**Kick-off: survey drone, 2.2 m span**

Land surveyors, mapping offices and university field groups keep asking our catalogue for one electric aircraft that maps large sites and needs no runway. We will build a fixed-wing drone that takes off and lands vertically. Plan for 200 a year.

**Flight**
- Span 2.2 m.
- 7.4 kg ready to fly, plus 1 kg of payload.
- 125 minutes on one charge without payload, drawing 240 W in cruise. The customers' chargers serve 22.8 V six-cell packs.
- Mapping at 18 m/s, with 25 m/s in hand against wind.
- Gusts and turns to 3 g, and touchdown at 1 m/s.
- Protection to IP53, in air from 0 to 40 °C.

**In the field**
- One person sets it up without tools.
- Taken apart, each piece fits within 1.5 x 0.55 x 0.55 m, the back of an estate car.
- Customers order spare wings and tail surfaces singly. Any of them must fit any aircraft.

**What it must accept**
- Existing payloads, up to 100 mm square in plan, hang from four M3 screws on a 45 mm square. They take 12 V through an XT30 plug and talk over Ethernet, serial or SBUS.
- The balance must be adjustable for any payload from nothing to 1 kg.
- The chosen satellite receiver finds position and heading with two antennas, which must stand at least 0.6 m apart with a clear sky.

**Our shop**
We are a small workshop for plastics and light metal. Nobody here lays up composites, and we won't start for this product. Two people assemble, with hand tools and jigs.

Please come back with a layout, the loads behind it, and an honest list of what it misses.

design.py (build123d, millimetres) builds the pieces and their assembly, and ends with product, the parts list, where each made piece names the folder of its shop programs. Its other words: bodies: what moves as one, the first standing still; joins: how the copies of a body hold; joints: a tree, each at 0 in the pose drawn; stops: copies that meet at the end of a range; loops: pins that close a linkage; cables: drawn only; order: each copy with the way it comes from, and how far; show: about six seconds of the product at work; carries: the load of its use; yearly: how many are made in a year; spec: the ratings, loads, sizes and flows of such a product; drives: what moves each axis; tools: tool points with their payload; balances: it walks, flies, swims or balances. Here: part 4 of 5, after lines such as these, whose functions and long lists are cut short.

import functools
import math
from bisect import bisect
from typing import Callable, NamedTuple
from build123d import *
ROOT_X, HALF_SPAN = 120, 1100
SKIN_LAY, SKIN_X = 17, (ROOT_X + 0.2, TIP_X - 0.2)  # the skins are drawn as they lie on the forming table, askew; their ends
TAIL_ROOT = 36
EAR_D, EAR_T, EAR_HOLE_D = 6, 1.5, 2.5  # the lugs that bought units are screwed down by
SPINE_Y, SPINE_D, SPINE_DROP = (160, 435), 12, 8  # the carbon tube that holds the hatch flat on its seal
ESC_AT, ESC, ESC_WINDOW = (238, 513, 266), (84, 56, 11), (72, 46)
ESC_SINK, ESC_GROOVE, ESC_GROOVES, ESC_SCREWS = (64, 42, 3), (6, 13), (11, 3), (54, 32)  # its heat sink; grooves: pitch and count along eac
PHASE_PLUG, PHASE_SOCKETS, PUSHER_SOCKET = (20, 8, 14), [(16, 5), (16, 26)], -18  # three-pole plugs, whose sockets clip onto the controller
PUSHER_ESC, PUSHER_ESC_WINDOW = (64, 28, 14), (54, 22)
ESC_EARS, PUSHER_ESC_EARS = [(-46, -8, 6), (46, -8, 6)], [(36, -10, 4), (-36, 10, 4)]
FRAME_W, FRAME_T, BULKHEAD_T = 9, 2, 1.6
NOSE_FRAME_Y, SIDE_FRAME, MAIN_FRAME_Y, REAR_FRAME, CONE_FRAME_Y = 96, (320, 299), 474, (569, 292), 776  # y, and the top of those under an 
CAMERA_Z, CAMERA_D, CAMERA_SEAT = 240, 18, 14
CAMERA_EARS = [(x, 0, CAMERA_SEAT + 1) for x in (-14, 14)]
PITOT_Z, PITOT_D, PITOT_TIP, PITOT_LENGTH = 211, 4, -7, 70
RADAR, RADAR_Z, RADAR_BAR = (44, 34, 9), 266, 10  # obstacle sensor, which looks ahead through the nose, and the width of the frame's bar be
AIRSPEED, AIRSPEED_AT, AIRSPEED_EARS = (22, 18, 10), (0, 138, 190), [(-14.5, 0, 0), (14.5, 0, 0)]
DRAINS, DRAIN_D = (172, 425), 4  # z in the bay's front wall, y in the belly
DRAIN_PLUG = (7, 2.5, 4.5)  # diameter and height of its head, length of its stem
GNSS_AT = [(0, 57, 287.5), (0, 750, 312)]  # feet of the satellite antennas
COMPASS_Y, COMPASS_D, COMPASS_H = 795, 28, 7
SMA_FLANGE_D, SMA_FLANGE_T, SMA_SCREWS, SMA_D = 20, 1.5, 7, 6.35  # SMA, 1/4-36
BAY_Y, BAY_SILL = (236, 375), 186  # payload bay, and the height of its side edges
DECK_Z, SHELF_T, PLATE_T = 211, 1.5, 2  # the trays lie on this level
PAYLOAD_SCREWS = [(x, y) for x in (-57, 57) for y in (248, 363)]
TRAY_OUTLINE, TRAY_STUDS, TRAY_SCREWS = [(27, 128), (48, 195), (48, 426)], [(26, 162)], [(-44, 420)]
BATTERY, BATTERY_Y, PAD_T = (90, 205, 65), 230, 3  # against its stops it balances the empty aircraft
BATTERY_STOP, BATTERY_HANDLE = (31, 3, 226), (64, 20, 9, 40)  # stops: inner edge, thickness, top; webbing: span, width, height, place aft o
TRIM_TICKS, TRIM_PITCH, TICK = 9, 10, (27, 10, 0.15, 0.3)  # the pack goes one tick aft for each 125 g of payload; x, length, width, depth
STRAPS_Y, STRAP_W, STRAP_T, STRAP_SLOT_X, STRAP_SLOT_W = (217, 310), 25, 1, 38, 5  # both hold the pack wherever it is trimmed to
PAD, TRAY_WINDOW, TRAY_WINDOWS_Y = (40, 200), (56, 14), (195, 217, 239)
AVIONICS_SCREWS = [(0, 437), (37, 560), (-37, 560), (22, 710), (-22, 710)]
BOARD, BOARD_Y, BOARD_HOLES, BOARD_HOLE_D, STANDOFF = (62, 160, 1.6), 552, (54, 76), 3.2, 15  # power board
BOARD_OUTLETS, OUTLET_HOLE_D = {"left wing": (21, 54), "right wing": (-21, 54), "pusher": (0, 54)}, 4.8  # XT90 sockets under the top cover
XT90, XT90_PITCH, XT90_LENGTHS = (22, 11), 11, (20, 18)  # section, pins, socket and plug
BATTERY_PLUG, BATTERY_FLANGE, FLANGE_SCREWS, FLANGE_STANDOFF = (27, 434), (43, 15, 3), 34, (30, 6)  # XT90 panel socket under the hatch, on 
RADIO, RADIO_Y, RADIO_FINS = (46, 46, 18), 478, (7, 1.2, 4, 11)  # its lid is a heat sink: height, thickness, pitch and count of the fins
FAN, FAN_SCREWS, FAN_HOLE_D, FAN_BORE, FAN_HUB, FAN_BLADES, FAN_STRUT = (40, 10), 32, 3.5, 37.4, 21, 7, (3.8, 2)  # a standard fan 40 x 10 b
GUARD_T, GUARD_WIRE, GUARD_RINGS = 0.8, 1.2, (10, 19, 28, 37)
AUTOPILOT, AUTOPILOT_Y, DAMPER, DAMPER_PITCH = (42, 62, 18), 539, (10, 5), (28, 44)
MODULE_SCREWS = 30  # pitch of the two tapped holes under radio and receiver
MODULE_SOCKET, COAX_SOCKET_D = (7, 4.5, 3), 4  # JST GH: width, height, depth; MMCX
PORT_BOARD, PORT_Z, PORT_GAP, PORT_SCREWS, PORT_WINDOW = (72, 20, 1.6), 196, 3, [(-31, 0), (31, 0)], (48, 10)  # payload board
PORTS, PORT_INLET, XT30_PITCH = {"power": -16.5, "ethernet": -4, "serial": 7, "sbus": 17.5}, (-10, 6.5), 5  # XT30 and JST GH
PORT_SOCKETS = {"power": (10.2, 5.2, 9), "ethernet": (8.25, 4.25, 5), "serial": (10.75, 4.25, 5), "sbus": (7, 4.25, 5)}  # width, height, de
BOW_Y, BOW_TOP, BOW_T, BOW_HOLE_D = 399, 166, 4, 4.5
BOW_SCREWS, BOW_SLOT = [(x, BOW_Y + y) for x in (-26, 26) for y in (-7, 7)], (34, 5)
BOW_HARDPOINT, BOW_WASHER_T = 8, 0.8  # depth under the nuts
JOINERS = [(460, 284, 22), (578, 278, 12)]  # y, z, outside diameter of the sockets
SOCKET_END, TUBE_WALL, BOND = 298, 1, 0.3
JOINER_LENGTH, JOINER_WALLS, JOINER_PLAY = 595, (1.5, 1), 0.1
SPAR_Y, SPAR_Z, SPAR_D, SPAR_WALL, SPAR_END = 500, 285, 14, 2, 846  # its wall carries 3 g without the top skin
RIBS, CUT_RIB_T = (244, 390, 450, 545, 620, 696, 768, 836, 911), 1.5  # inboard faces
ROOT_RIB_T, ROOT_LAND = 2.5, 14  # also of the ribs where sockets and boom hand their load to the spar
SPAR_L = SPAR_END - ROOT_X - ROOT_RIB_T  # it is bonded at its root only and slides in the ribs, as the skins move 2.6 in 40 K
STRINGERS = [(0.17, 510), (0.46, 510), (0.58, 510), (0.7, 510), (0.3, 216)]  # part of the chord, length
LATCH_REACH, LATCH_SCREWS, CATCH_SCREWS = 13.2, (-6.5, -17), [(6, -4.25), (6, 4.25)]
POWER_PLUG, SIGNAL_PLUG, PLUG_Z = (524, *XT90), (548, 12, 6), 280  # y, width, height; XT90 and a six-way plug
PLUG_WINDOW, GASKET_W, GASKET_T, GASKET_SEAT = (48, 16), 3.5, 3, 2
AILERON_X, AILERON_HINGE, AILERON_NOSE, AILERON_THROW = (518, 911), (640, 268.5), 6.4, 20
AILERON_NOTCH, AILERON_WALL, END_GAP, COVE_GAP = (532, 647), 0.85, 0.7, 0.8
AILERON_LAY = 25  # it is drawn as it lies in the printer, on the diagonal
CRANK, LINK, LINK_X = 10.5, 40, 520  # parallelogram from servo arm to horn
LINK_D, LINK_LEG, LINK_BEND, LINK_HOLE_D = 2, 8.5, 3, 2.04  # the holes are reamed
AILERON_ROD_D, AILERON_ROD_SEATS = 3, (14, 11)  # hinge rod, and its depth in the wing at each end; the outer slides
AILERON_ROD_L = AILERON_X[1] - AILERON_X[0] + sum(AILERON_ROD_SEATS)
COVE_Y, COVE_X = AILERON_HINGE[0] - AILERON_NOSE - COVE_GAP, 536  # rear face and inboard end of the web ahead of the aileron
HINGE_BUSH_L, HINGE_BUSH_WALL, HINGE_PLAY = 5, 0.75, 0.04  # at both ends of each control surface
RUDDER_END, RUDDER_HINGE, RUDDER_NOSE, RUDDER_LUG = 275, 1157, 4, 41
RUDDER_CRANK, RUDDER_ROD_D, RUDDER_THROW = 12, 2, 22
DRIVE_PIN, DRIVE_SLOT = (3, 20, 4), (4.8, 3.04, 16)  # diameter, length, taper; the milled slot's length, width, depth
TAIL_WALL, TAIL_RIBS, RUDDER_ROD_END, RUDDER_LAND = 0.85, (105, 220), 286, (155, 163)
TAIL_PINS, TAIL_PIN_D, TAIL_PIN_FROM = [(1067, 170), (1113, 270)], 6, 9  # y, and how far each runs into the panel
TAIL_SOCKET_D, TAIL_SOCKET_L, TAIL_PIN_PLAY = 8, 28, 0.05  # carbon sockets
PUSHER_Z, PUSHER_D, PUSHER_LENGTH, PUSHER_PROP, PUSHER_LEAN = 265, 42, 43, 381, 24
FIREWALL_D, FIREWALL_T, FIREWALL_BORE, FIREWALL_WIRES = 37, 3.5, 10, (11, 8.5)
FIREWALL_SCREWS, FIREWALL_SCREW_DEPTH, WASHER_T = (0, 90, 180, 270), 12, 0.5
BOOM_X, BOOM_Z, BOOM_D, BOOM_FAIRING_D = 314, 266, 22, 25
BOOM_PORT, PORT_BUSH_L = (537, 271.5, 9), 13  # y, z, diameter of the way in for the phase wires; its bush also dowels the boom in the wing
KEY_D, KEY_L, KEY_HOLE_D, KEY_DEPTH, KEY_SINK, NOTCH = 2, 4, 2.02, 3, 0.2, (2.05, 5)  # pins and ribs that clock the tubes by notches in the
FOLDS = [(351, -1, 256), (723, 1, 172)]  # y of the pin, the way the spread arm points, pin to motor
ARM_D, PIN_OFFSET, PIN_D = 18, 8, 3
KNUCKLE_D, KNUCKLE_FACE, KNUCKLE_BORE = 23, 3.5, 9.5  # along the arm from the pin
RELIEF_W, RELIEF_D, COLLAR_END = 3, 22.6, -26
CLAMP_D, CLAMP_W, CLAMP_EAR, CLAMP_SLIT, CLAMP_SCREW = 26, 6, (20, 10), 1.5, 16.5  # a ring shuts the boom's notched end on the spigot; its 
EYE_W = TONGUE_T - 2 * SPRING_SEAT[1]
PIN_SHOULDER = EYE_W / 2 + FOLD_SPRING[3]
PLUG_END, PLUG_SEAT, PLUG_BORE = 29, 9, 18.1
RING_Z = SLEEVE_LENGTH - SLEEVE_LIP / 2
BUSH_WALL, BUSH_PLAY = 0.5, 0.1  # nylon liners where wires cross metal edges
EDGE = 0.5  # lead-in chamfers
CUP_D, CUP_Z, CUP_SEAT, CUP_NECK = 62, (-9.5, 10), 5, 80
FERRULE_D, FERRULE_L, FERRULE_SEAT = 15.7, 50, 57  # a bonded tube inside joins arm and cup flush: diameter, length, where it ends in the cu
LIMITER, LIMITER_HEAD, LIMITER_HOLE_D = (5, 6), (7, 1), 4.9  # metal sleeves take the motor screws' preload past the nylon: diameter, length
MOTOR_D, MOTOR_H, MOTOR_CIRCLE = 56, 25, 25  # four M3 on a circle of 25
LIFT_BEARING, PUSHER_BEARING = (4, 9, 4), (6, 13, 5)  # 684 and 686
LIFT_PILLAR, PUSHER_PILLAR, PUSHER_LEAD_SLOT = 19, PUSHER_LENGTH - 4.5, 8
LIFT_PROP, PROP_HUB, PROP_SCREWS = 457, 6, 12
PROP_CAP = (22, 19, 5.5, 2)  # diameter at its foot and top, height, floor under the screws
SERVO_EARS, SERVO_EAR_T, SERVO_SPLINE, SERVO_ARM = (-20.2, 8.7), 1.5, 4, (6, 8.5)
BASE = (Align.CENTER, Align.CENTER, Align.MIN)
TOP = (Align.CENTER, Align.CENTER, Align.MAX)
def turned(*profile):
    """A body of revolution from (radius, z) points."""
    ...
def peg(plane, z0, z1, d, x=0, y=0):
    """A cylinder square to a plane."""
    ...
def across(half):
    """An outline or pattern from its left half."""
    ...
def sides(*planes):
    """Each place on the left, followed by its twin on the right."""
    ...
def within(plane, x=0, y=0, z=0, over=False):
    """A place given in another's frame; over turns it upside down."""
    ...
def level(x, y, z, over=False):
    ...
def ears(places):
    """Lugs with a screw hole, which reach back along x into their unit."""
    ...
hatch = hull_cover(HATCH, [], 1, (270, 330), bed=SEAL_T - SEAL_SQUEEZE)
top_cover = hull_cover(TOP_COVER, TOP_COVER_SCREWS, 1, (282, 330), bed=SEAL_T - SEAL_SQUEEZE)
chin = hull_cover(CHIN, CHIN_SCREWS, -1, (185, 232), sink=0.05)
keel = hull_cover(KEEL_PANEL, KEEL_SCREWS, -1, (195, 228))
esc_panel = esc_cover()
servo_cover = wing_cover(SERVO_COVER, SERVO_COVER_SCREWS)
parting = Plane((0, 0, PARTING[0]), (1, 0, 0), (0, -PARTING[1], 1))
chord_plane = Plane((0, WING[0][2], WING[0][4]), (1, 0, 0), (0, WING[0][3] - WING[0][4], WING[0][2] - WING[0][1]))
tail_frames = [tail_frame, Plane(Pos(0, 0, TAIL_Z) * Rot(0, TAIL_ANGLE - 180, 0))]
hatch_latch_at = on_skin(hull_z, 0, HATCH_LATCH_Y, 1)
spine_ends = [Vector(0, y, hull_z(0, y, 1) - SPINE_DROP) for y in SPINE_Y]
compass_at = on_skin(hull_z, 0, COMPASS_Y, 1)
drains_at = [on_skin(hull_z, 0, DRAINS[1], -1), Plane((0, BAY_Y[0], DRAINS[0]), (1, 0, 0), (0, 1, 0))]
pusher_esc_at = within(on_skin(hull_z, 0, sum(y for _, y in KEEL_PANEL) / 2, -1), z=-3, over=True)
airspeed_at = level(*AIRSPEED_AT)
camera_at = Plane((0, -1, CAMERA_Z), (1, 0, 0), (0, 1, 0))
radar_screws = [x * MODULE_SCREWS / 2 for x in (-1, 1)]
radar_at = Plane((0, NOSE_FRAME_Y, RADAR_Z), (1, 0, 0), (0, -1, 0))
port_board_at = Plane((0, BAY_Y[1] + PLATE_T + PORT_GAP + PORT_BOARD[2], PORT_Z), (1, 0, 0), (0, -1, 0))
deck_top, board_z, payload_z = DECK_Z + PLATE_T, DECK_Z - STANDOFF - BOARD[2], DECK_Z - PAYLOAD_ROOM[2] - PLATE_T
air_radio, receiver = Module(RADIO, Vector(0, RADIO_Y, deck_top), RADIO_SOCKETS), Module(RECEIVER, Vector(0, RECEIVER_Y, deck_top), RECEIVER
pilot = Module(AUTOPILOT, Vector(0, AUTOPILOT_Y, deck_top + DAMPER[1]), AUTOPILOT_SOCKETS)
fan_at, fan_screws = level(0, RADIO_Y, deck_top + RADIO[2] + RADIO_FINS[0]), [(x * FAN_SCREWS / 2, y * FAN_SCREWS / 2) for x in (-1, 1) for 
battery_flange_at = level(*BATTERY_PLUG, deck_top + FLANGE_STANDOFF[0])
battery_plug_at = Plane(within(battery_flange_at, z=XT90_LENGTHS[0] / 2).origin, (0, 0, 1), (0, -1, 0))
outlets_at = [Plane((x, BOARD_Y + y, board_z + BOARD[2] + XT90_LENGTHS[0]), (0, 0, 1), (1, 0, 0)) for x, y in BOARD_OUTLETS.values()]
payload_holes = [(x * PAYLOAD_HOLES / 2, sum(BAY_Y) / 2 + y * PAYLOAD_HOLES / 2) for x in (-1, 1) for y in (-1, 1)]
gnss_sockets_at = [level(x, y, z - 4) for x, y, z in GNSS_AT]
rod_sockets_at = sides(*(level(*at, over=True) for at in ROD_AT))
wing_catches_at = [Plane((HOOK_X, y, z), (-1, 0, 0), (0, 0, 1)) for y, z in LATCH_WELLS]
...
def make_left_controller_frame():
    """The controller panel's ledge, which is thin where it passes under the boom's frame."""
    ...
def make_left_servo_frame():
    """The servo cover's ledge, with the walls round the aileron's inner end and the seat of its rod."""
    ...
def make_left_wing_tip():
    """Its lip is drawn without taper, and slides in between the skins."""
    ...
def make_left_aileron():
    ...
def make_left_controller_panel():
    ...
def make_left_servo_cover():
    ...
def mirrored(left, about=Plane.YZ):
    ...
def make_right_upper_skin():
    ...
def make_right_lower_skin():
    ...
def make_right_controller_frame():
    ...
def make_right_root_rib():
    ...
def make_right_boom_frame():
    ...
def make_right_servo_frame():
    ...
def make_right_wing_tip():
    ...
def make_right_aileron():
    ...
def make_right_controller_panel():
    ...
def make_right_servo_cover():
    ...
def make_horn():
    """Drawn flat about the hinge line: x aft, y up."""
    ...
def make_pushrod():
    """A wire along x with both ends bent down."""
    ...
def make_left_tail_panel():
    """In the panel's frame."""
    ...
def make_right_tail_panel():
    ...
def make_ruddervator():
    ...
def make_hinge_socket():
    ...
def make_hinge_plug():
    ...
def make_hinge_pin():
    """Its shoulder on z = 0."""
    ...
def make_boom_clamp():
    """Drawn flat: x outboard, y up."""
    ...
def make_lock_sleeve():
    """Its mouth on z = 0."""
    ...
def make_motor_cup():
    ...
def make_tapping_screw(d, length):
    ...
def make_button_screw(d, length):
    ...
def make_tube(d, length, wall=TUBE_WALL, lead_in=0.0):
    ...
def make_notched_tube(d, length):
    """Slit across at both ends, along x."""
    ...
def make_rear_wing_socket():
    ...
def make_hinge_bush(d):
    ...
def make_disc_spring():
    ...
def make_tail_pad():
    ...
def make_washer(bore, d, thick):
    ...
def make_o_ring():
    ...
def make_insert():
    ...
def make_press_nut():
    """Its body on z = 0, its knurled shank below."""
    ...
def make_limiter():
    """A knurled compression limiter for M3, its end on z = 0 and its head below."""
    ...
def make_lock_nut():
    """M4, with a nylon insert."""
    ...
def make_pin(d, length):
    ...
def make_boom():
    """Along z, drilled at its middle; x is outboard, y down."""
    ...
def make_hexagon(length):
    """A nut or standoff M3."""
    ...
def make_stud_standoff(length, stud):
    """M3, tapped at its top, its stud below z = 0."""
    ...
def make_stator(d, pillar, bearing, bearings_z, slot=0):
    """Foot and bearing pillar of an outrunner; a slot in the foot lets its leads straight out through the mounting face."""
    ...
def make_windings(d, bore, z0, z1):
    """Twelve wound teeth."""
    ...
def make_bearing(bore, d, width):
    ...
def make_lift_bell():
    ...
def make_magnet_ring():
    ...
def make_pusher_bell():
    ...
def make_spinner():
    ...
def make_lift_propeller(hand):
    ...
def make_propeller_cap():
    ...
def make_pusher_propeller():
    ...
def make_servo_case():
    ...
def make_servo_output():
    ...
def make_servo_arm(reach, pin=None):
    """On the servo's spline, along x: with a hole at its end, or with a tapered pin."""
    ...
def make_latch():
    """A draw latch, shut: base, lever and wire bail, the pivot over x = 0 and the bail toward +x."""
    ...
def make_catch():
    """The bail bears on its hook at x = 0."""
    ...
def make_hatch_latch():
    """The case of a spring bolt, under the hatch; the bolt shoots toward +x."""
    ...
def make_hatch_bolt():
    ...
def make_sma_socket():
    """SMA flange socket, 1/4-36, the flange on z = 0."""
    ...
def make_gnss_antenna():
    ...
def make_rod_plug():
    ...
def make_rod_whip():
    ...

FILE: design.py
def make_camera():
    """Along z from the front of its lens."""
    r = CAMERA_D / 2
    with BuildPart() as camera:
        add(turned((0, 0.6), (2.4, 1), (3, 1), (3, 0.2), (4.6, 0.2), (5, 2), (6.5, 2), (7.5, 0), (r, 0), (r, CAMERA_SEAT + 1), (0, CAMERA_SEAT + 1)))
        with BuildSketch(Plane.XY.offset(CAMERA_SEAT + 1)):
            RectangleRounded(21, 21, 3)
        extrude(amount=22)
        add(ears(CAMERA_EARS))
    return camera.part


def make_case(width, length, height, lugs=(), tapped=False):
    """A plain unit on z = 0, with lugs or two tapped holes."""
    with BuildPart() as case:
        with BuildSketch():
            RectangleRounded(width, length, 2)
        extrude(amount=height)
        if lugs:
            add(ears(lugs))
        if tapped:
            with GridLocations(MODULE_SCREWS, 1, 2, 1):
                Cylinder(1.5, 6, align=BASE, mode=Mode.SUBTRACT)
    return case.part


def make_module(module, tapped=False):
    with BuildPart() as unit:
        add(make_case(*module.size, tapped=tapped))
        for name in module.sockets:
            with BuildSketch(module.socket(name)):
                if name.startswith("antenna"):
                    Circle(COAX_SOCKET_D / 2)
                else:
                    Rectangle(*MODULE_SOCKET[:2])
            extrude(amount=-MODULE_SOCKET[2], mode=Mode.SUBTRACT)
    return unit.part


def make_air_radio():
    """With fins across its lid, and four tapped posts for the fan."""
    high, thick, pitch, count = RADIO_FINS
    with BuildPart() as radio:
        add(make_module(air_radio, True))
        with BuildSketch(Plane.XY.offset(RADIO[2])):
            with GridLocations(1, pitch, 1, count):
                Rectangle(RADIO[0], thick)
            with Locations(*fan_screws):
                Circle(3.2)
                Circle(1.5, mode=Mode.SUBTRACT)
        extrude(amount=high)
    return radio.part


def make_fan_frame():
    """Its outlet on z = 0, the leads at +x."""
    (side, depth), (wide, thick) = FAN, FAN_STRUT
    with BuildPart() as frame:
        with BuildSketch():
            RectangleRounded(side, side, 3.4)
            Circle(FAN_BORE / 2, mode=Mode.SUBTRACT)
            with Locations(*fan_screws):
                Circle(FAN_HOLE_D / 2, mode=Mode.SUBTRACT)
        extrude(amount=depth)
        with BuildSketch():  # the motor's base on three struts
            Circle(FAN_HUB / 2)
            with PolarLocations(0, 3):
                Rectangle(FAN_BORE / 2 + 0.5, wide, align=(Align.MIN, Align.CENTER))
        extrude(amount=thick)
        add(peg(Plane.XY, 0, depth - 3, 3))  # bearing post
    return frame.part


def make_fan_rotor():
    low, high = FAN_STRUT[1] + 0.4, FAN[1] - 0.5
    with BuildPart() as vane:
        for radius, lean, chord in ((FAN_HUB / 2 - 1, 48, 7.5), (FAN_BORE / 2 - 1.4, 28, 10)):
            with BuildSketch(Plane.YZ.offset(radius)):
                with Locations((0, (low + high) / 2)):
                    Rectangle(chord, 0.8, rotation=lean)
        loft()
    with BuildPart() as rotor:
        add(turned((1.53, low), (FAN_HUB / 2, low), (FAN_HUB / 2, high - 0.6), (FAN_HUB / 2 - 0.6, high), (0, high), (0, high - 2.4), (1.53, high - 2.4)))
        with PolarLocations(0, FAN_BLADES):
            add(vane.part)
    return rotor.part


def make_fan_guard():
    with BuildPart() as guard:
        with BuildSketch():
            for d in reversed(GUARD_RINGS):
                Circle((d + GUARD_WIRE) / 2)
                Circle((d - GUARD_WIRE) / 2, mode=Mode.SUBTRACT)
            for angle in (45, -45):
                Rectangle(FAN_SCREWS * math.sqrt(2), GUARD_WIRE, rotation=angle)
            with Locations(*fan_screws):
                Circle(3.5)
                Circle(FAN_HOLE_D / 2, mode=Mode.SUBTRACT)
        extrude(amount=GUARD_T)
    return guard.part


def make_lift_controller():
    """On z = 0, its heat sink below."""
    length, width, deep = ESC_SINK
    with BuildPart() as controller:
        add(make_case(*ESC, ESC_EARS))
        with BuildSketch():
            RectangleRounded(length, width, 2)
            with GridLocations(ESC_GROOVES[0], width - ESC_GROOVE[1], ESC_GROOVES[1], 2):
                Rectangle(*ESC_GROOVE, mode=Mode.SUBTRACT)
            with GridLocations(length, width, 2, 2):
                RectangleRounded(2 * (length - ESC_SCREWS[0]), 2 * (width - ESC_SCREWS[1]), 3, mode=Mode.SUBTRACT)
        extrude(amount=-deep)
        with GridLocations(*ESC_SCREWS, 2, 2):  # screw heads
            Cylinder(2.5, 1.6, align=TOP)
    return controller.part


def make_pusher_controller():
    length, width = PUSHER_ESC_WINDOW
    with BuildPart() as controller:
        add(make_case(*PUSHER_ESC, PUSHER_ESC_EARS))
        with BuildSketch():
            with GridLocations(1, width / 5, 1, 5):
                Rectangle(length - 4, 2)
        extrude(amount=-3.5)
    return controller.part


def make_plug_half(width, height, length):
    """A plug along +x from its mating face, or with a negative length the socket that takes its nose."""
    with BuildPart() as half:
        with BuildSketch(Plane.YZ) as end:
            Rectangle(width, height)
            chamfer(end.vertices().group_by(Axis.X)[0], height / 4)  # its key
        extrude(amount=length)
        extrude(offset(Plane.YZ * end.sketch_local, -1, kind=Kind.INTERSECTION, mode=Mode.PRIVATE), amount=-6, mode=Mode.ADD if length > 0 else Mode.SUBTRACT)
    return half.part


def make_panel_socket():
    """XT90 with a flange round its middle."""
    with BuildPart() as socket:
        add(make_plug_half(*XT90, -XT90_LENGTHS[0]))
        with BuildSketch(Plane.YZ.offset(-XT90_LENGTHS[0] / 2)):
            RectangleRounded(*BATTERY_FLANGE[:2], 4)
            with GridLocations(FLANGE_SCREWS, 1, 2, 1):
                Circle(BOARD_HOLE_D / 2, mode=Mode.SUBTRACT)
        extrude(amount=BATTERY_FLANGE[2])
    return socket.part


def make_board_socket():
    """XT90 with two solder pins."""
    with BuildPart() as socket:
        add(make_plug_half(*XT90, -XT90_LENGTHS[0]))
        with BuildSketch(Plane.YZ.offset(-XT90_LENGTHS[0])):
            with GridLocations(XT90_PITCH, 1, 2, 1):
                Circle(OUTLET_HOLE_D / 2 - 0.1)
        extrude(amount=-BOARD[2] - 1)
    return socket.part

def make_port_socket(port):
    """On the payload board at z = 0, its mouth up."""
    width, height, deep = PORT_SOCKETS[port]
    with BuildPart() as socket:
        Box(width, height, deep, align=BASE)
        with Locations((0, 0, deep)):
            Box(width - 1.6, height - 1.6, deep - 1.5, align=TOP, mode=Mode.SUBTRACT)
    return socket.part


def make_drain_plug():
    """Its head on z = 0, its stem below, a little over the hole's size."""
    (head, high, stem), r = DRAIN_PLUG, DRAIN_D / 2 + 0.05
    return turned((0, -stem), (r - 0.5, -stem), (r, 1 - stem), (r, 0), (head / 2, 0), (head / 2, high), (0, high))


def make_battery():
    span, width, high, aft = BATTERY_HANDLE
    with BuildPart() as pack:
        Box(*BATTERY, align=BASE)
        fillet(pack.edges(), 4)
        with BuildSketch(Plane((0, aft, BATTERY[2]), (1, 0, 0), (0, -1, 0))):  # webbing handle
            Ellipse(span / 2, high)
            Ellipse(span / 2 - 4, high - 1.2, mode=Mode.SUBTRACT)
        extrude(amount=width / 2, both=True)
    return pack.part


def make_strap():
    """Round the battery and through the tray, the tray's underside on z = 0."""
    deck, top, side = PLATE_T + PAD_T, PLATE_T + PAD_T + BATTERY[2], BATTERY[0] / 2
    edge = STRAP_SLOT_X - STRAP_SLOT_W / 2
    inside = across([(edge, 0), (edge, PLATE_T + STRAP_T), (side, deck - 0.6), (side, top)])
    with BuildPart() as strap:
        with BuildSketch(Plane.XZ):
            Polygon(*inside, align=None)
            offset(amount=STRAP_T)
            Polygon(*inside, align=None, mode=Mode.SUBTRACT)
        extrude(amount=STRAP_W / 2, both=True)
    return strap.part


# ================================================================ Assembly
class Arm(NamedTuple):
    """One corner's places, with the arm folded."""
    name: str
    socket: Plane
    plug: Plane
    cup: Plane
    motor: Plane
    clamp: Plane
    pin: Vector
    fold: int  # sign of the turn about z that spreads it
    hand: int  # 1: the rotor turns anticlockwise, seen from above


def corner(name, side, y, way, reach):
    out, pin = Vector(side, 0, 0), Vector(side * (BOOM_X + PIN_OFFSET), y, BOOM_Z)
    plug = Plane(pin + Vector(0, way * PIN_OFFSET, 0), (0, -way, 0), out)
    cup = Plane(plug.origin + out * reach, out, (0, 0, 1))
    clamp = Plane((side * BOOM_X, y + way * (COLLAR_END - CLAMP_W / 2) + side * CLAMP_W / 2, BOOM_Z), out, (0, -side, 0))
    return Arm(name, Plane((side * BOOM_X, y, BOOM_Z), out, (0, way, 0)), plug, cup, within(cup, z=CUP_SEAT), clamp, pin, side * way, side * way)


arms = [corner(f"{end} {hand}", side, *fold) for end, fold in zip(("front", "rear"), FOLDS) for hand, side in (("left", 1), ("right", -1))]
catches_at = sides(*wing_catches_at, tail_catch_at)
latches_at = [within(at, -LATCH_REACH) for at in catches_at]
servos_at = sides(wing_servo_at, tail_servo_at)
sockets_at = gnss_sockets_at + rod_sockets_at
spanwise = lambda x, y, z: Plane((x, y, z), (0, 1, 0), (1, 0, 0))
outward = lambda x, y, z: sides(spanwise(x, y, z))
athwart = lambda y, thick=FRAME_T: Plane.XZ.offset(-y - thick)  # of a flat piece whose front face lies at y
turned_over = lambda y: Plane((0, y, 0), (-1, 0, 0), (0, 1, 0))  # and of its twin on the right
ribs_at = [[spanwise(x, 0, 0), spanwise(-x - rib_thickness(x), 0, 0)] for x in RIBS]
on_ears = lambda unit, places: [within(unit, x, y, z + EAR_T) for x, y, z in places]
crank_z = (wing_servo_at.origin.Z - CRANK, AILERON_HINGE[1] - CRANK)
link_ends = [Vector(LINK_X, y, z) for y, z in zip((AILERON_HINGE[0] - LINK, AILERON_HINGE[0]), crank_z)]
pusher_prop_at = within(pusher_at, z=PUSHER_LENGTH).rotated((0, PUSHER_LEAN - 90, 0))
battery_z, pad_y, nut_z = deck_top + PAD_T, BATTERY_Y + (TRIM_TICKS - 1) * TRIM_PITCH / 2, BOW_TOP + BOW_HARDPOINT
controllers_at = [level(side * ESC_AT[0], *ESC_AT[1:]) for side in (1, -1)]
phase_plugs_at = sides(*(within(controllers_at[0], x, y, ESC[2] + PHASE_PLUG[1] / 2) for x, y in PHASE_SOCKETS))
pusher_plug_at = Plane(within(pusher_esc_at, PUSHER_SOCKET, 0, PUSHER_ESC[2] + PHASE_PLUG[1] / 2).origin, -pusher_esc_at.x_dir, pusher_esc_at.z_dir)
port_bush_x = BOOM_X - BOOM_D / 4 - PORT_BUSH_L
lift_bearings_z, pusher_bearings_z = (1, LIFT_PILLAR - LIFT_BEARING[2]), (1, PUSHER_PILLAR - PUSHER_BEARING[2])

if __name__ == "__main__":
    small_screw, tray_screw = make_tapping_screw(2.2, 6.5), make_tapping_screw(2.9, 9.5)
    m3x6, m3x8, m3x10, m3x12, m3x16, m4x20 = *(make_button_screw(3, length) for length in (6, 8, 10, 12, 16)), make_button_screw(4, 20)
    m2x4, m2_5x6 = make_button_screw(2, 4), make_button_screw(2.5, 6)
    lock_nut, bow_washer, firewall_washer = make_lock_nut(), make_washer(4.3, 9, BOW_WASHER_T), make_washer(2.7, 6, WASHER_T)
    hinge_socket, hinge_plug, lock_sleeve, motor_cup = make_hinge_socket(), make_hinge_plug(), make_lock_sleeve(), make_motor_cup()
    front_tube, rear_tube = (make_notched_tube(ARM_D, reach - CUP_NECK - PLUG_SEAT) for _, _, reach in FOLDS)
    lift_stator, lift_windings = make_stator(44, LIFT_PILLAR, LIFT_BEARING, lift_bearings_z), make_windings(50, LIFT_BEARING[1] + 4, 7, 17)
    lift_bell, magnet_ring, lift_bearing, pusher_bearing = make_lift_bell(), make_magnet_ring(), make_bearing(*LIFT_BEARING), make_bearing(*PUSHER_BEARING)
    cw_prop, ccw_prop, prop_cap, ferrule = make_lift_propeller(-1), make_lift_propeller(1), make_propeller_cap(), make_tube(FERRULE_D, FERRULE_L)
    seam_tape, side_frame, rear_spar, nose_tube = make_seam_tape(), make_side_frame(), make_rear_spar(), make_nose_tube()
    ribs, long_stringer, short_stringer = [make_rib(k + 1) for k in range(len(RIBS))], *(make_stringer(length) for _, length in STRINGERS[-2:])
    main_wing_socket, rear_wing_socket = make_tube(JOINERS[0][2], SOCKET_END - ROOT_X), make_rear_wing_socket()
    spar, boom = make_tube(SPAR_D, SPAR_L, SPAR_WALL), make_boom()
    front_tail_spar, rear_tail_spar = (make_tube(TAIL_PIN_D - TAIL_PIN_PLAY, end - TAIL_PIN_FROM, TUBE_WALL - TAIL_PIN_PLAY / 2, EDGE - 0.1) for _, end in TAIL_PINS)
    tail_socket, tail_pad = make_tube(TAIL_SOCKET_D, TAIL_SOCKET_L), make_tail_pad()
    hinge_pin, key_pin, fold_spring, boom_clamp, limiter = make_hinge_pin(), make_pin(KEY_D, KEY_L), make_disc_spring(), make_boom_clamp(), make_limiter()
    aileron_hinge_rod, aileron_bush, rudder_bush = make_pin(AILERON_ROD_D, AILERON_ROD_L), make_hinge_bush(AILERON_ROD_D), make_hinge_bush(RUDDER_ROD_D)
    rudder_rod, ruddervator = make_pin(RUDDER_ROD_D, RUDDER_ROD_END - TAIL_ROOT), make_ruddervator()
    servo_case, servo_output = make_servo_case(), make_servo_output()
    aileron_arm, rudder_arm = make_servo_arm(CRANK), make_servo_arm(RUDDER_CRANK, DRIVE_PIN)
    horn, pushrod, keeper = make_horn(), make_pushrod(), make_tube(4, 1, 2.04 - LINK_D / 2)
    latch, catch, insert, press_nut = make_latch(), make_catch(), make_insert(), make_press_nut()
    standoff, flange_standoff = make_hexagon(STANDOFF), make_stud_standoff(*FLANGE_STANDOFF)
    sma_socket, gnss_antenna, rod_plug, rod_whip = make_sma_socket(), make_gnss_antenna(), make_rod_plug(), make_rod_whip()
    lift_controller, damper = make_lift_controller(), make_pin(*DAMPER)
    power_socket, outlet_socket, power_plug = make_plug_half(*XT90, -XT90_LENGTHS[0]), make_board_socket(), make_plug_half(*XT90, XT90_LENGTHS[1])
    phase_socket, phase_plug = make_plug_half(*PHASE_PLUG[:2], -PHASE_PLUG[2]), make_plug_half(*PHASE_PLUG)
    port_bush = make_tube(BOOM_PORT[2] - BUSH_PLAY, PORT_BUSH_L, BUSH_WALL - BUSH_PLAY / 2)
    signal_socket, signal_plug = make_plug_half(*SIGNAL_PLUG[1:], -12), make_plug_half(*SIGNAL_PLUG[1:], 10)
    power_at, signal_at = (sides(level(ROOT_X, y, PLUG_Z)) for y, _, _ in (POWER_PLUG, SIGNAL_PLUG))
    root_gasket, hinge_bush = make_root_gasket(), make_tube(KNUCKLE_BORE - BUSH_PLAY, PLUG_SEAT - KNUCKLE_FACE, BUSH_WALL)
    main_joiner, rear_joiner = (make_tube(d - 2 * TUBE_WALL - JOINER_PLAY, JOINER_LENGTH, wall - JOINER_PLAY / 2, EDGE)
                                for (_, _, d), wall in zip(JOINERS, JOINER_WALLS))
    o_ring, spine_way = make_o_ring(), spine_ends[1] - spine_ends[0]
    spacer, nut = make_tube(6, PORT_GAP, 1.4), make_hexagon(2.4)
    link_way = link_ends[1] - link_ends[0]

    assembly = Compound(children=[
        parting * make_upper_shell(),  # Upper shell-1
        parting * make_lower_shell(),  # Lower shell-1
        Location() * seam_tape,  # Left seam tape-1
        Location() * mirrored(seam_tape),  # Right seam tape-1
        athwart(NOSE_FRAME_Y) * make_nose_frame(),  # Nose frame-1
        athwart(BAY_Y[0] - FRAME_T) * make_bay_frame(),  # Bay frame-1
        *[at * side_frame for at in (athwart(SIDE_FRAME[0]), turned_over(SIDE_FRAME[0]))],  # Side frame
        athwart(MAIN_FRAME_Y) * make_main_frame(),  # Main frame-1
        athwart(REAR_FRAME[0]) * make_rear_frame(),  # Rear frame-1
        athwart(CONE_FRAME_Y) * make_cone_frame(),  # Cone frame-1
        Location() * make_nose_bracket(),  # Nose bracket-1
        Location() * make_hatch_coaming(),  # Hatch coaming-1
        Location() * make_back_coaming(),  # Back coaming-1
        Location() * make_keel_coaming(),  # Keel coaming-1
        Location() * make_battery_seat(),  # Battery seat-1
        Location() * make_middle_tray_seat(),  # Middle tray seat-1
        Location() * make_rear_tray_seat(),  # Rear tray seat-1
        Location() * make_bay_roof(),  # Bay roof-1
        Location() * make_landing_cradle(),  # Landing cradle-1
        Location() * make_left_root_stub(),  # Left root stub-1
        Location() * make_right_root_stub(),  # Right root stub-1
        Location() * make_tail_seat(),  # Tail seat-1
        Location() * make_fin(),  # Fin-1
        *[at * make_drain_plug() for at in drains_at],  # Drain plug
        Location() * make_battery_hatch(),  # Battery hatch-1
        Plane(spine_ends[0], z_dir=spine_way) * make_tube(SPINE_D, SPINE_Y[1] - SPINE_Y[0]),  # Hatch spine-1
        hatch_latch_at * make_hatch_latch(),  # Hatch latch-1
        hatch_latch_at * make_hatch_bolt(),  # Hatch bolt-1
        Location() * hatch.seal(),  # Hatch seal-1
        Location() * top_cover.seal(),  # Top cover seal-1
        Location() * make_top_cover(),  # Top cover-1
        *[at * small_screw for at in top_cover.screw_places()],  # Top cover screw
        Location() * make_chin_panel(),  # Chin panel-1
        *[at * small_screw for at in chin.screw_places()],  # Chin screw
        Location() * make_keel_panel(),  # Keel panel-1
        *[at * small_screw for at in keel.screw_places()],  # Keel screw
        Pos(0, BOW_Y, 0) * make_landing_bow(),  # Landing bow-1
        *[level(x, y, BOW_TOP - BOW_T, True) * m4x20 for x, y in BOW_SCREWS],  # Bow screw
        *[Pos(x, y, nut_z) * bow_washer for x, y in BOW_SCREWS],  # Bow washer
        *[Pos(x, y, nut_z + BOW_WASHER_T) * lock_nut for x, y in BOW_SCREWS],  # Bow nut
        spanwise(-ROOT_X, *JOINERS[0][:2]) * make_tube(JOINERS[0][2], 2 * ROOT_X),  # Main carry tube-1
        spanwise(-ROOT_X, *JOINERS[1][:2]) * make_tube(JOINERS[1][2], 2 * ROOT_X),  # Rear carry tube-1
        spanwise(-JOINER_LENGTH / 2, *JOINERS[0][:2]) * main_joiner,  # Main joiner-1
        spanwise(-JOINER_LENGTH / 2, *JOINERS[1][:2]) * rear_joiner,  # Rear joiner-1
        # payload bay and battery
        athwart(BAY_Y[1], PLATE_T) * make_bay_wall(),  # Bay wall-1
        Pos(0, 0, payload_z) * make_payload_plate(),  # Payload plate-1
        *[Pos(x, y, payload_z + PLATE_T) * press_nut for x, y in payload_holes],  # Payload nut
        *[level(x, y, payload_z + PLATE_T, True) * insert for x, y in PAYLOAD_SCREWS],  # Payload insert
        *[level(x, y, payload_z, True) * m3x8 for x, y in PAYLOAD_SCREWS],  # Payload screw
        Pos(0, 0, DECK_Z) * make_battery_tray(),  # Battery tray-1
        *[Pos(x, y, deck_top) * tray_screw for x, y in TRAY_SCREWS],  # Battery tray screw
        Pos(0, pad_y, deck_top) * make_case(*PAD, PAD_T),  # Battery pad-1
        Pos(0, BATTERY_Y, battery_z) * make_battery(),  # Battery-1
        *[Pos(0, y, DECK_Z) * make_strap() for y in STRAPS_Y],  # Battery strap
        battery_plug_at * make_panel_socket(),  # Battery socket-1
        battery_plug_at * power_plug,  # Battery plug-1
        *[Pos(x, y, deck_top) * flange_standoff for x, y in flange_screws()],  # Socket standoff
        *[Pos(x, y, DECK_Z) * insert for x, y in flange_screws()],  # Socket insert
        *[Pos(x, y, battery_flange_at.origin.Z + BATTERY_FLANGE[2]) * m3x8 for x, y in flange_screws()],  # Socket screw
        # avionics
        Pos(0, 0, DECK_Z) * make_avionics_tray(),  # Avionics tray-1
        *[Pos(x, y, deck_top) * tray_screw for x, y in AVIONICS_SCREWS],  # Avionics tray screw
        Pos(0, BOARD_Y, board_z) * make_power_board(),  # Power board-1
        *[at * outlet_socket for at in outlets_at],  # Outlet socket
        *[at * power_plug for at in outlets_at],  # Outlet plug
        *[Pos(x, BOARD_Y + y, DECK_Z - STANDOFF) * standoff for x, y in board_holes()],  # Standoff
        *[Pos(x, BOARD_Y + y, deck_top) * m3x6 for x, y in board_holes()],  # Standoff screw
        *[level(x, BOARD_Y + y, board_z, True) * m3x6 for x, y in board_holes()],  # Board screw
        Pos(air_radio.foot) * make_air_radio(),  # Air radio-1
        fan_at * make_fan_frame(),  # Fan frame-1
        fan_at * make_fan_rotor(),  # Fan rotor-1
        within(fan_at, z=FAN[1]) * make_fan_guard(),  # Fan guard-1
        *[within(fan_at, x, y, FAN[1] + GUARD_T) * m3x16 for x, y in fan_screws],  # Fan screw
        Pos(receiver.foot) * make_module(receiver, True),  # RTK receiver-1
        *[level(x, y, DECK_Z, True) * m3x6 for x, y in module_screws()],  # Module screw
        *[Pos(0, AUTOPILOT_Y, deck_top) * at * damper for at in GridLocations(*DAMPER_PITCH, 2, 2)],  # Damper
        Pos(pilot.foot) * make_module(pilot),  # Autopilot-1
        port_board_at * make_payload_board(),  # Payload board-1
        within(port_board_at, PORTS["power"], z=PORT_BOARD[2]) * make_port_socket("power"),  # Power port-1
        within(port_board_at, PORTS["ethernet"], z=PORT_BOARD[2]) * make_port_socket("ethernet"),  # Ethernet port-1
        within(port_board_at, PORTS["serial"], z=PORT_BOARD[2]) * make_port_socket("serial"),  # Serial port-1
        within(port_board_at, PORTS["sbus"], z=PORT_BOARD[2]) * make_port_socket("sbus"),  # SBUS port-1
        *[within(port_board_at, x, y, PORT_BOARD[2]) * spacer for x, y in PORT_SCREWS],  # Spacer
        *[within(port_board_at, x, y, PORT_BOARD[2] + PORT_GAP + PLATE_T) * m3x10 for x, y in PORT_SCREWS],  # Port screw
        *[within(port_board_at, x, y, over=True) * nut for x, y in PORT_SCREWS],  # Port nut
        camera_at * make_camera(),  # Nose camera-1
        *[at * small_screw for at in on_ears(camera_at, CAMERA_EARS)],  # Camera screw
        Plane((0, PITOT_TIP, PITOT_Z), (1, 0, 0), (0, 1, 0)) * make_tube(PITOT_D, PITOT_LENGTH, 1.2),  # Pitot tube-1
        airspeed_at * make_case(*AIRSPEED, AIRSPEED_EARS),  # Airspeed sensor-1
        *[at * small_screw for at in on_ears(airspeed_at, AIRSPEED_EARS)],  # Airspeed sensor screw
        radar_at * make_case(*RADAR, tapped=True),  # Obstacle sensor-1
        *[within(radar_at, x, 0, -FRAME_T, True) * m3x6 for x in radar_screws],  # Obstacle sensor screw
        within(compass_at, z=1 - COMPASS_H) * make_pin(COMPASS_D, COMPASS_H),  # Compass-1
        *[at * sma_socket for at in sockets_at],  # Antenna socket
        *[within(at, x, 0, SMA_FLANGE_T) * small_screw for at in sockets_at for x in (-SMA_SCREWS, SMA_SCREWS)],  # Antenna screw
        *[Pos(at) * gnss_antenna for at in GNSS_AT],  # Satellite antenna
        *[at * rod_plug for at in rod_sockets_at],  # Rod antenna plug
        *[at * rod_whip for at in rod_sockets_at],  # Rod antenna
        # wings
        chord_plane * (Rot(0, 0, -SKIN_LAY) * make_left_upper_skin()),  # Left upper skin-1
        chord_plane * (Rot(0, 0, -SKIN_LAY) * make_left_lower_skin()),  # Left lower skin-1
        Location() * make_left_controller_frame(),  # Left controller frame-1
        Location() * make_left_root_rib(),  # Left root rib-1
        Location() * make_left_boom_frame(),  # Left boom frame-1
        Location() * make_left_servo_frame(),  # Left servo frame-1
        Location() * make_left_wing_tip(),  # Left wing tip-1
        chord_plane * (Rot(0, 0, SKIN_LAY) * make_right_upper_skin()),  # Right upper skin-1
        chord_plane * (Rot(0, 0, SKIN_LAY) * make_right_lower_skin()),  # Right lower skin-1
        Location() * make_right_controller_frame(),  # Right controller frame-1
        Location() * make_right_root_rib(),  # Right root rib-1
        Location() * make_right_boom_frame(),  # Right boom frame-1
        Location() * make_right_servo_frame(),  # Right servo frame-1
        Location() * make_right_wing_tip(),  # Right wing tip-1
        *[at * ribs[0] for at in ribs_at[0]],  # Rib 1
        *[at * ribs[1] for at in ribs_at[1]],  # Rib 2
        *[at * ribs[2] for at in ribs_at[2]],  # Rib 3
        *[at * ribs[3] for at in ribs_at[3]],  # Rib 4
        *[at * ribs[4] for at in ribs_at[4]],  # Rib 5
        *[at * ribs[5] for at in ribs_at[5]],  # Rib 6
        *[at * ribs[6] for at in ribs_at[6]],  # Rib 7
        *[at * ribs[7] for at in ribs_at[7]],  # Rib 8
        *[at * ribs[8] for at in ribs_at[8]],  # Rib 9
        *[at * rear_spar for at in (athwart(COVE_Y - CUT_RIB_T, CUT_RIB_T), turned_over(COVE_Y - CUT_RIB_T))],  # Rear spar
        *[at * long_stringer for u, _ in STRINGERS[:-1] for at in sides(stringer_at(u))],  # Long stringer
        *[at * short_stringer for at in sides(stringer_at(STRINGERS[-1][0]))],  # Short stringer
        *[at * nose_tube for at in sides(nose_tube_at())],  # Nose tube
        *[at * spar for at in outward(ROOT_X + ROOT_RIB_T, SPAR_Y, SPAR_Z)],  # Spar
        *[at * main_wing_socket for at in outward(ROOT_X, *JOINERS[0][:2])],  # Main wing socket
        *[at * rear_wing_socket for at in outward(ROOT_X, *JOINERS[1][:2])],  # Rear wing socket
        Plane((BOOM_X, FOLDS[0][0] - COLLAR_END, BOOM_Z), (1, 0, 0), (0, 1, 0)) * boom,  # Boom-1
        Plane((-BOOM_X, 2 * BOOM_PORT[0] - FOLDS[0][0] + COLLAR_END, BOOM_Z), (-1, 0, 0), (0, -1, 0)) * boom,  # Boom-2
        *[at * port_bush for at in outward(port_bush_x, *BOOM_PORT[:2])],  # Boom bush
        *[at * latch for at in latches_at],  # Latch
        *[within(at, x, 0, 0.8) * small_screw for at in latches_at for x in LATCH_SCREWS],  # Latch screw
        *[at * catch for at in catches_at],  # Catch
        *[within(at, x, y, 0.8) * small_screw for at in catches_at for x, y in CATCH_SCREWS],  # Catch screw

        *[at * root_gasket for at in sides(within(plug_window_at, z=-GASKET_SEAT))],  # Root gasket
        *[at * power_socket for at in power_at],  # Power socket
        *[at * power_plug for at in power_at],  # Power plug
        *[at * signal_socket for at in signal_at],  # Signal socket
        *[at * signal_plug for at in signal_at],  # Signal plug
        Location() * make_left_controller_panel(),  # Left controller panel-1
        Location() * make_right_controller_panel(),  # Right controller panel-1
        *[at * small_screw for at in sides(*esc_panel.screw_places())],  # Panel screw
        *[at * lift_controller for at in controllers_at],  # Lift controller
        *[at * small_screw for at in sides(*on_ears(controllers_at[0], ESC_EARS))],  # Lift controller screw
        *[at * phase_socket for at in phase_plugs_at],  # Phase socket
        *[at * phase_plug for at in phase_plugs_at],  # Phase plug
        # ailerons and ruddervators
        Rot(0, 0, -AILERON_LAY) * make_left_aileron(),  # Left aileron-1
        Rot(0, 0, AILERON_LAY) * make_right_aileron(),  # Right aileron-1
        *[at * aileron_hinge_rod for at in outward(AILERON_X[0] - AILERON_ROD_SEATS[0], *AILERON_HINGE)],  # Aileron rod
        *[at * aileron_bush for x in (AILERON_NOTCH[0], AILERON_X[1] - END_GAP - HINGE_BUSH_L) for at in outward(x, *AILERON_HINGE)],  # Aileron bush
        *[spanwise(x, *AILERON_HINGE) * horn for x in (LINK_X + 0.5, -LINK_X - 0.5 - PLATE_T)],  # Horn
        *[at * pushrod for at in sides(Plane(link_ends[0] + Vector(LINK_LEG - PLATE_T - 0.5, 0, 0), link_way, (1, 0, 0)))],  # Pushrod
        *[at * keeper for end, gap in zip(link_ends, (1.1, 0.6)) for at in outward(end.X - gap, end.Y, end.Z)],  # Keeper
        Location() * make_left_servo_cover(),  # Left servo cover-1
        Location() * make_right_servo_cover(),  # Right servo cover-1
        *[at * small_screw for at in sides(*servo_cover.screw_places())],  # Servo cover screw
        *[at * servo_case for at in servos_at],  # Servo
        *[at * servo_output for at in servos_at],  # Servo output
        *[within(at, x, 0, SERVO_EAR_T) * small_screw for at in servos_at for x in SERVO_EARS],  # Servo screw
        *[Plane(at.origin, (0, 0, -1), at.z_dir) * aileron_arm for at in servos_at[:2]],  # Aileron arm
        *[at * rudder_arm for at in servos_at[2:]],  # Ruddervator arm
        *[within(at, z=SERVO_ARM[1]) * m2x4 for at in servos_at],  # Arm screw
        tail_frames[0] * make_left_tail_panel(),  # Left tail panel-1
        tail_frames[1] * make_right_tail_panel(),  # Right tail panel-1
        *[at * ruddervator for at in tail_frames],  # Ruddervator
        *[at * (spanwise(TAIL_ROOT, RUDDER_HINGE, 0) * rudder_rod) for at in tail_frames],  # Hinge rod
        *[at * (spanwise(s, RUDDER_HINGE, 0) * rudder_bush) for s in (RUDDER_LUG + END_GAP, RUDDER_END - END_GAP - HINGE_BUSH_L) for at in tail_frames],  # Ruddervator bush
        *[at * (spanwise(TAIL_ROOT - TAIL_SOCKET_L, y, 0) * tail_socket) for y, _ in TAIL_PINS for at in tail_frames],  # Tail socket
        *[within(at, over=True) * tail_pad for at in sides(tail_pad_at)],  # Tail pad
        *[at * (spanwise(TAIL_PIN_FROM, TAIL_PINS[0][0], 0) * front_tail_spar) for at in tail_frames],  # Front tail spar
        *[at * (spanwise(TAIL_PIN_FROM, TAIL_PINS[1][0], 0) * rear_tail_spar) for at in tail_frames],  # Rear tail spar
        # arms and lift rotors
        *[arm.socket * hinge_socket for arm in arms],  # Hinge socket
        *[arm.clamp * boom_clamp for arm in arms],  # Boom clamp
        *[Pos(within(arm.clamp, CLAMP_SCREW, CLAMP_EAR[1] / 2, CLAMP_W / 2).origin) * m3x10 for arm in arms],  # Clamp screw
        *[Plane(arm.pin + arm.socket.y_dir * PIN_SHOULDER, z_dir=arm.socket.y_dir) * hinge_pin for arm in arms],  # Hinge pin
        *[arm.plug * hinge_plug for arm in arms],  # Hinge plug
        *[within(Plane(arm.pin, z_dir=arm.socket.y_dir * way), z=EYE_W / 2) * fold_spring for arm in arms for way in (-1, 1)],  # Fold spring
        *[Plane(within(arm.socket, BOOM_D / 2 - KEY_SINK, 0, COLLAR_END - KEY_DEPTH).origin, z_dir=-arm.socket.x_dir) * key_pin for arm in arms],  # Socket key
        *[Plane(within(arm.plug, KNUCKLE_D / 2 - KEY_SINK, 0, PLUG_SEAT + KEY_DEPTH).origin, z_dir=-arm.plug.x_dir) * key_pin for arm in arms],  # Plug key
        *[within(arm.socket, z=KNUCKLE_FACE, over=True) * hinge_bush for arm in arms],  # Socket bush
        *[within(arm.plug, z=KNUCKLE_FACE) * hinge_bush for arm in arms],  # Plug bush
        *[within(arm.plug, z=PLUG_END) * lock_sleeve for arm in arms],  # Lock sleeve
        *[within(arm.plug, z=PLUG_END + RING_Z) * o_ring for arm in arms],  # Sleeve ring
        *[within(arm.plug, z=PLUG_SEAT) * front_tube for arm in arms[:2]],  # Front arm tube
        *[within(arm.plug, z=PLUG_SEAT) * rear_tube for arm in arms[2:]],  # Rear arm tube
        *[Plane(within(arm.cup, -FERRULE_SEAT).origin, z_dir=-arm.cup.x_dir) * ferrule for arm in arms],  # Ferrule
        *[arm.cup * motor_cup for arm in arms],  # Motor cup
        *[within(arm.motor, p.X, p.Y) * limiter for arm in arms for p in motor_holes],  # Motor screw sleeve
        *[within(arm.motor, p.X, p.Y, -LIMITER[1], True) * m3x10 for arm in arms for p in motor_holes],  # Motor screw
        *[arm.motor * lift_stator for arm in arms],  # Lift stator
        *[arm.motor * lift_windings for arm in arms],  # Lift windings
        *[within(arm.motor, z=z) * lift_bearing for arm in arms for z in lift_bearings_z],  # Lift bearing
        *[arm.motor * lift_bell for arm in arms],  # Lift bell
        *[arm.motor * magnet_ring for arm in arms],  # Magnet ring
        *[within(arm.motor, z=MOTOR_H) * cw_prop for arm in arms if arm.hand < 0],  # Clockwise propeller
        *[within(arm.motor, z=MOTOR_H) * ccw_prop for arm in arms if arm.hand > 0],  # Anticlockwise propeller
        *[within(arm.motor, z=MOTOR_H + PROP_HUB) * prop_cap for arm in arms],  # Propeller cap
        *[within(arm.motor, x * PROP_SCREWS / 2, 0, MOTOR_H + PROP_HUB + PROP_CAP[3]) * m3x12 for arm in arms for x in (-1, 1)],  # Propeller screw
        # pusher
        firewall_at * make_firewall(),  # Firewall-1
        firewall_at * make_heat_break(),  # Heat break-1
        within(pusher_at, y=FIREWALL_WIRES[0], over=True) * make_tube(FIREWALL_WIRES[1] - BUSH_PLAY, FIREWALL_T + PLATE_T, BUSH_WALL),  # Firewall bush-1
        *[at * firewall_washer for at in firewall_screws_at],  # Firewall washer
        *[within(at, z=WASHER_T) * m2_5x6 for at in firewall_screws_at],  # Firewall screw
        *[within(firewall_at, p.X, p.Y, -FIREWALL_T, True) * m3x10 for p in motor_holes],  # Pusher screw
        pusher_at * make_stator(38, PUSHER_PILLAR, PUSHER_BEARING, pusher_bearings_z, PUSHER_LEAD_SLOT),  # Pusher stator-1
        pusher_at * make_windings(35, PUSHER_BEARING[1] + 4, 7, 37),  # Pusher windings-1
        *[within(pusher_at, z=z) * pusher_bearing for z in pusher_bearings_z],  # Pusher bearing
        pusher_at * make_pusher_bell(),  # Pusher bell-1
        pusher_prop_at * make_pusher_propeller(),  # Pusher propeller-1
        within(pusher_at, z=PUSHER_LENGTH + 10) * make_spinner(),  # Spinner nut-1
        pusher_esc_at * make_pusher_controller(),  # Pusher controller-1
        *[at * small_screw for at in on_ears(pusher_esc_at, PUSHER_ESC_EARS)],  # Pusher controller screw
        pusher_plug_at * phase_socket,  # Pusher socket-1
        pusher_plug_at * phase_plug,  # Pusher plug-1
    ])


# ================================================================ Product
GREY, BARE = "#b9bec4 paint", "#b9bec4 plastic"
CARBON, STAINLESS = "carbon fibre", "stainless steel 304"


def made(name, material="PA12", finish=GREY, **more):
    return {name: {"folder": name.lower().replace(" ", "_"), "material": material, "finish": finish, **more}}


def bought(name, what, material=None, finish=None, grams=None, **more):
    given = {"material": material, "finish": finish, "grams": grams}
    return {name: {"bought": what, **{k: v for k, v in given.items() if v}, **more}}


def carbon_tube(name, d, length, wall=TUBE_WALL, finish="black plastic", more=""):
    grams = round(math.pi * (d - wall) * wall * length * 0.00155, 1)
    return bought(name, f"carbon fibre tube {d:g} x {d - 2 * wall:g}, {length:g} long{more}", CARBON, finish, grams)


def thread(male, d, pitch, a, b):
    return {"male": male, "d": d, "pitch": pitch, "from": list(a), "to": list(b)}


def n(name, *numbers):
    """Names of copies."""
    return [f"{name}-{k}" for k in numbers or (1,)]


def first(name, count, start=1, step=1):
    return n(name, *range(start, start + count * step, step))


def put(copies, way=None, travel=30, **more):
    return {"put": copies, **({"from": [round(v, 5) for v in way], "travel": travel} if way is not None else {}), **more}


def screwed(name, places, start=1, step=1):
    """A step for each screw, along its own axis."""
    return [put(n(name, start + k * step), at.z_dir, 14) for k, at in enumerate(places)]


def built_aside(name, steps, way=None, travel=30, **more):
    return [{"group": name, "steps": steps}, put([f"@{name}"], way, travel, **more)]


LIFT_MOTOR = "brushless outrunner motor 5008, 400 KV, 24 V 40 A, shaft 4"
PUSHER_MOTOR = "brushless outrunner motor 3530, 445 KV, 24 V 60 A, shaft M6 with left-hand thread"
SERVO = "thin digital servo 8 mm, metal gears, 7.4 V, 0.53 N m, 0.1 s for 60 degrees"
ROD_ANTENNA = "rod antenna 2.4 and 5 GHz, SMA"
LIFT_CONTROLLER = "dual brushless speed controller 2 x 60 A, 24 V, limited to 40 A a motor, with heat sink and keyed phase plugs"
PUSHER_CONTROLLER = "brushless speed controller 100 A, 24 V, limited to 60 A, with heat sink and keyed phase plug"
RADIO_FAN = "axial fan 40 x 40 x 10, 12 V, 11 m3/h"
HATCH_LATCH = "spring bolt hatch latch, bolt 3"
stator_threads = [thread(False, 3, 0.5, p, p + Vector(0, 0, 4.5)) for p in motor_holes]
module_threads = [thread(False, 3, 0.5, (x * MODULE_SCREWS / 2, 0, 0), (x * MODULE_SCREWS / 2, 0, 6)) for x in (-1, 1)]
SIDES, FRAMES = ("Left", "Right"), [f"{name} frame" for name in ("Nose", "Bay", "Main", "Rear", "Cone")]
RIB_NAMES = [f"Rib {k + 1}" for k in range(len(RIBS))]

pieces = {}
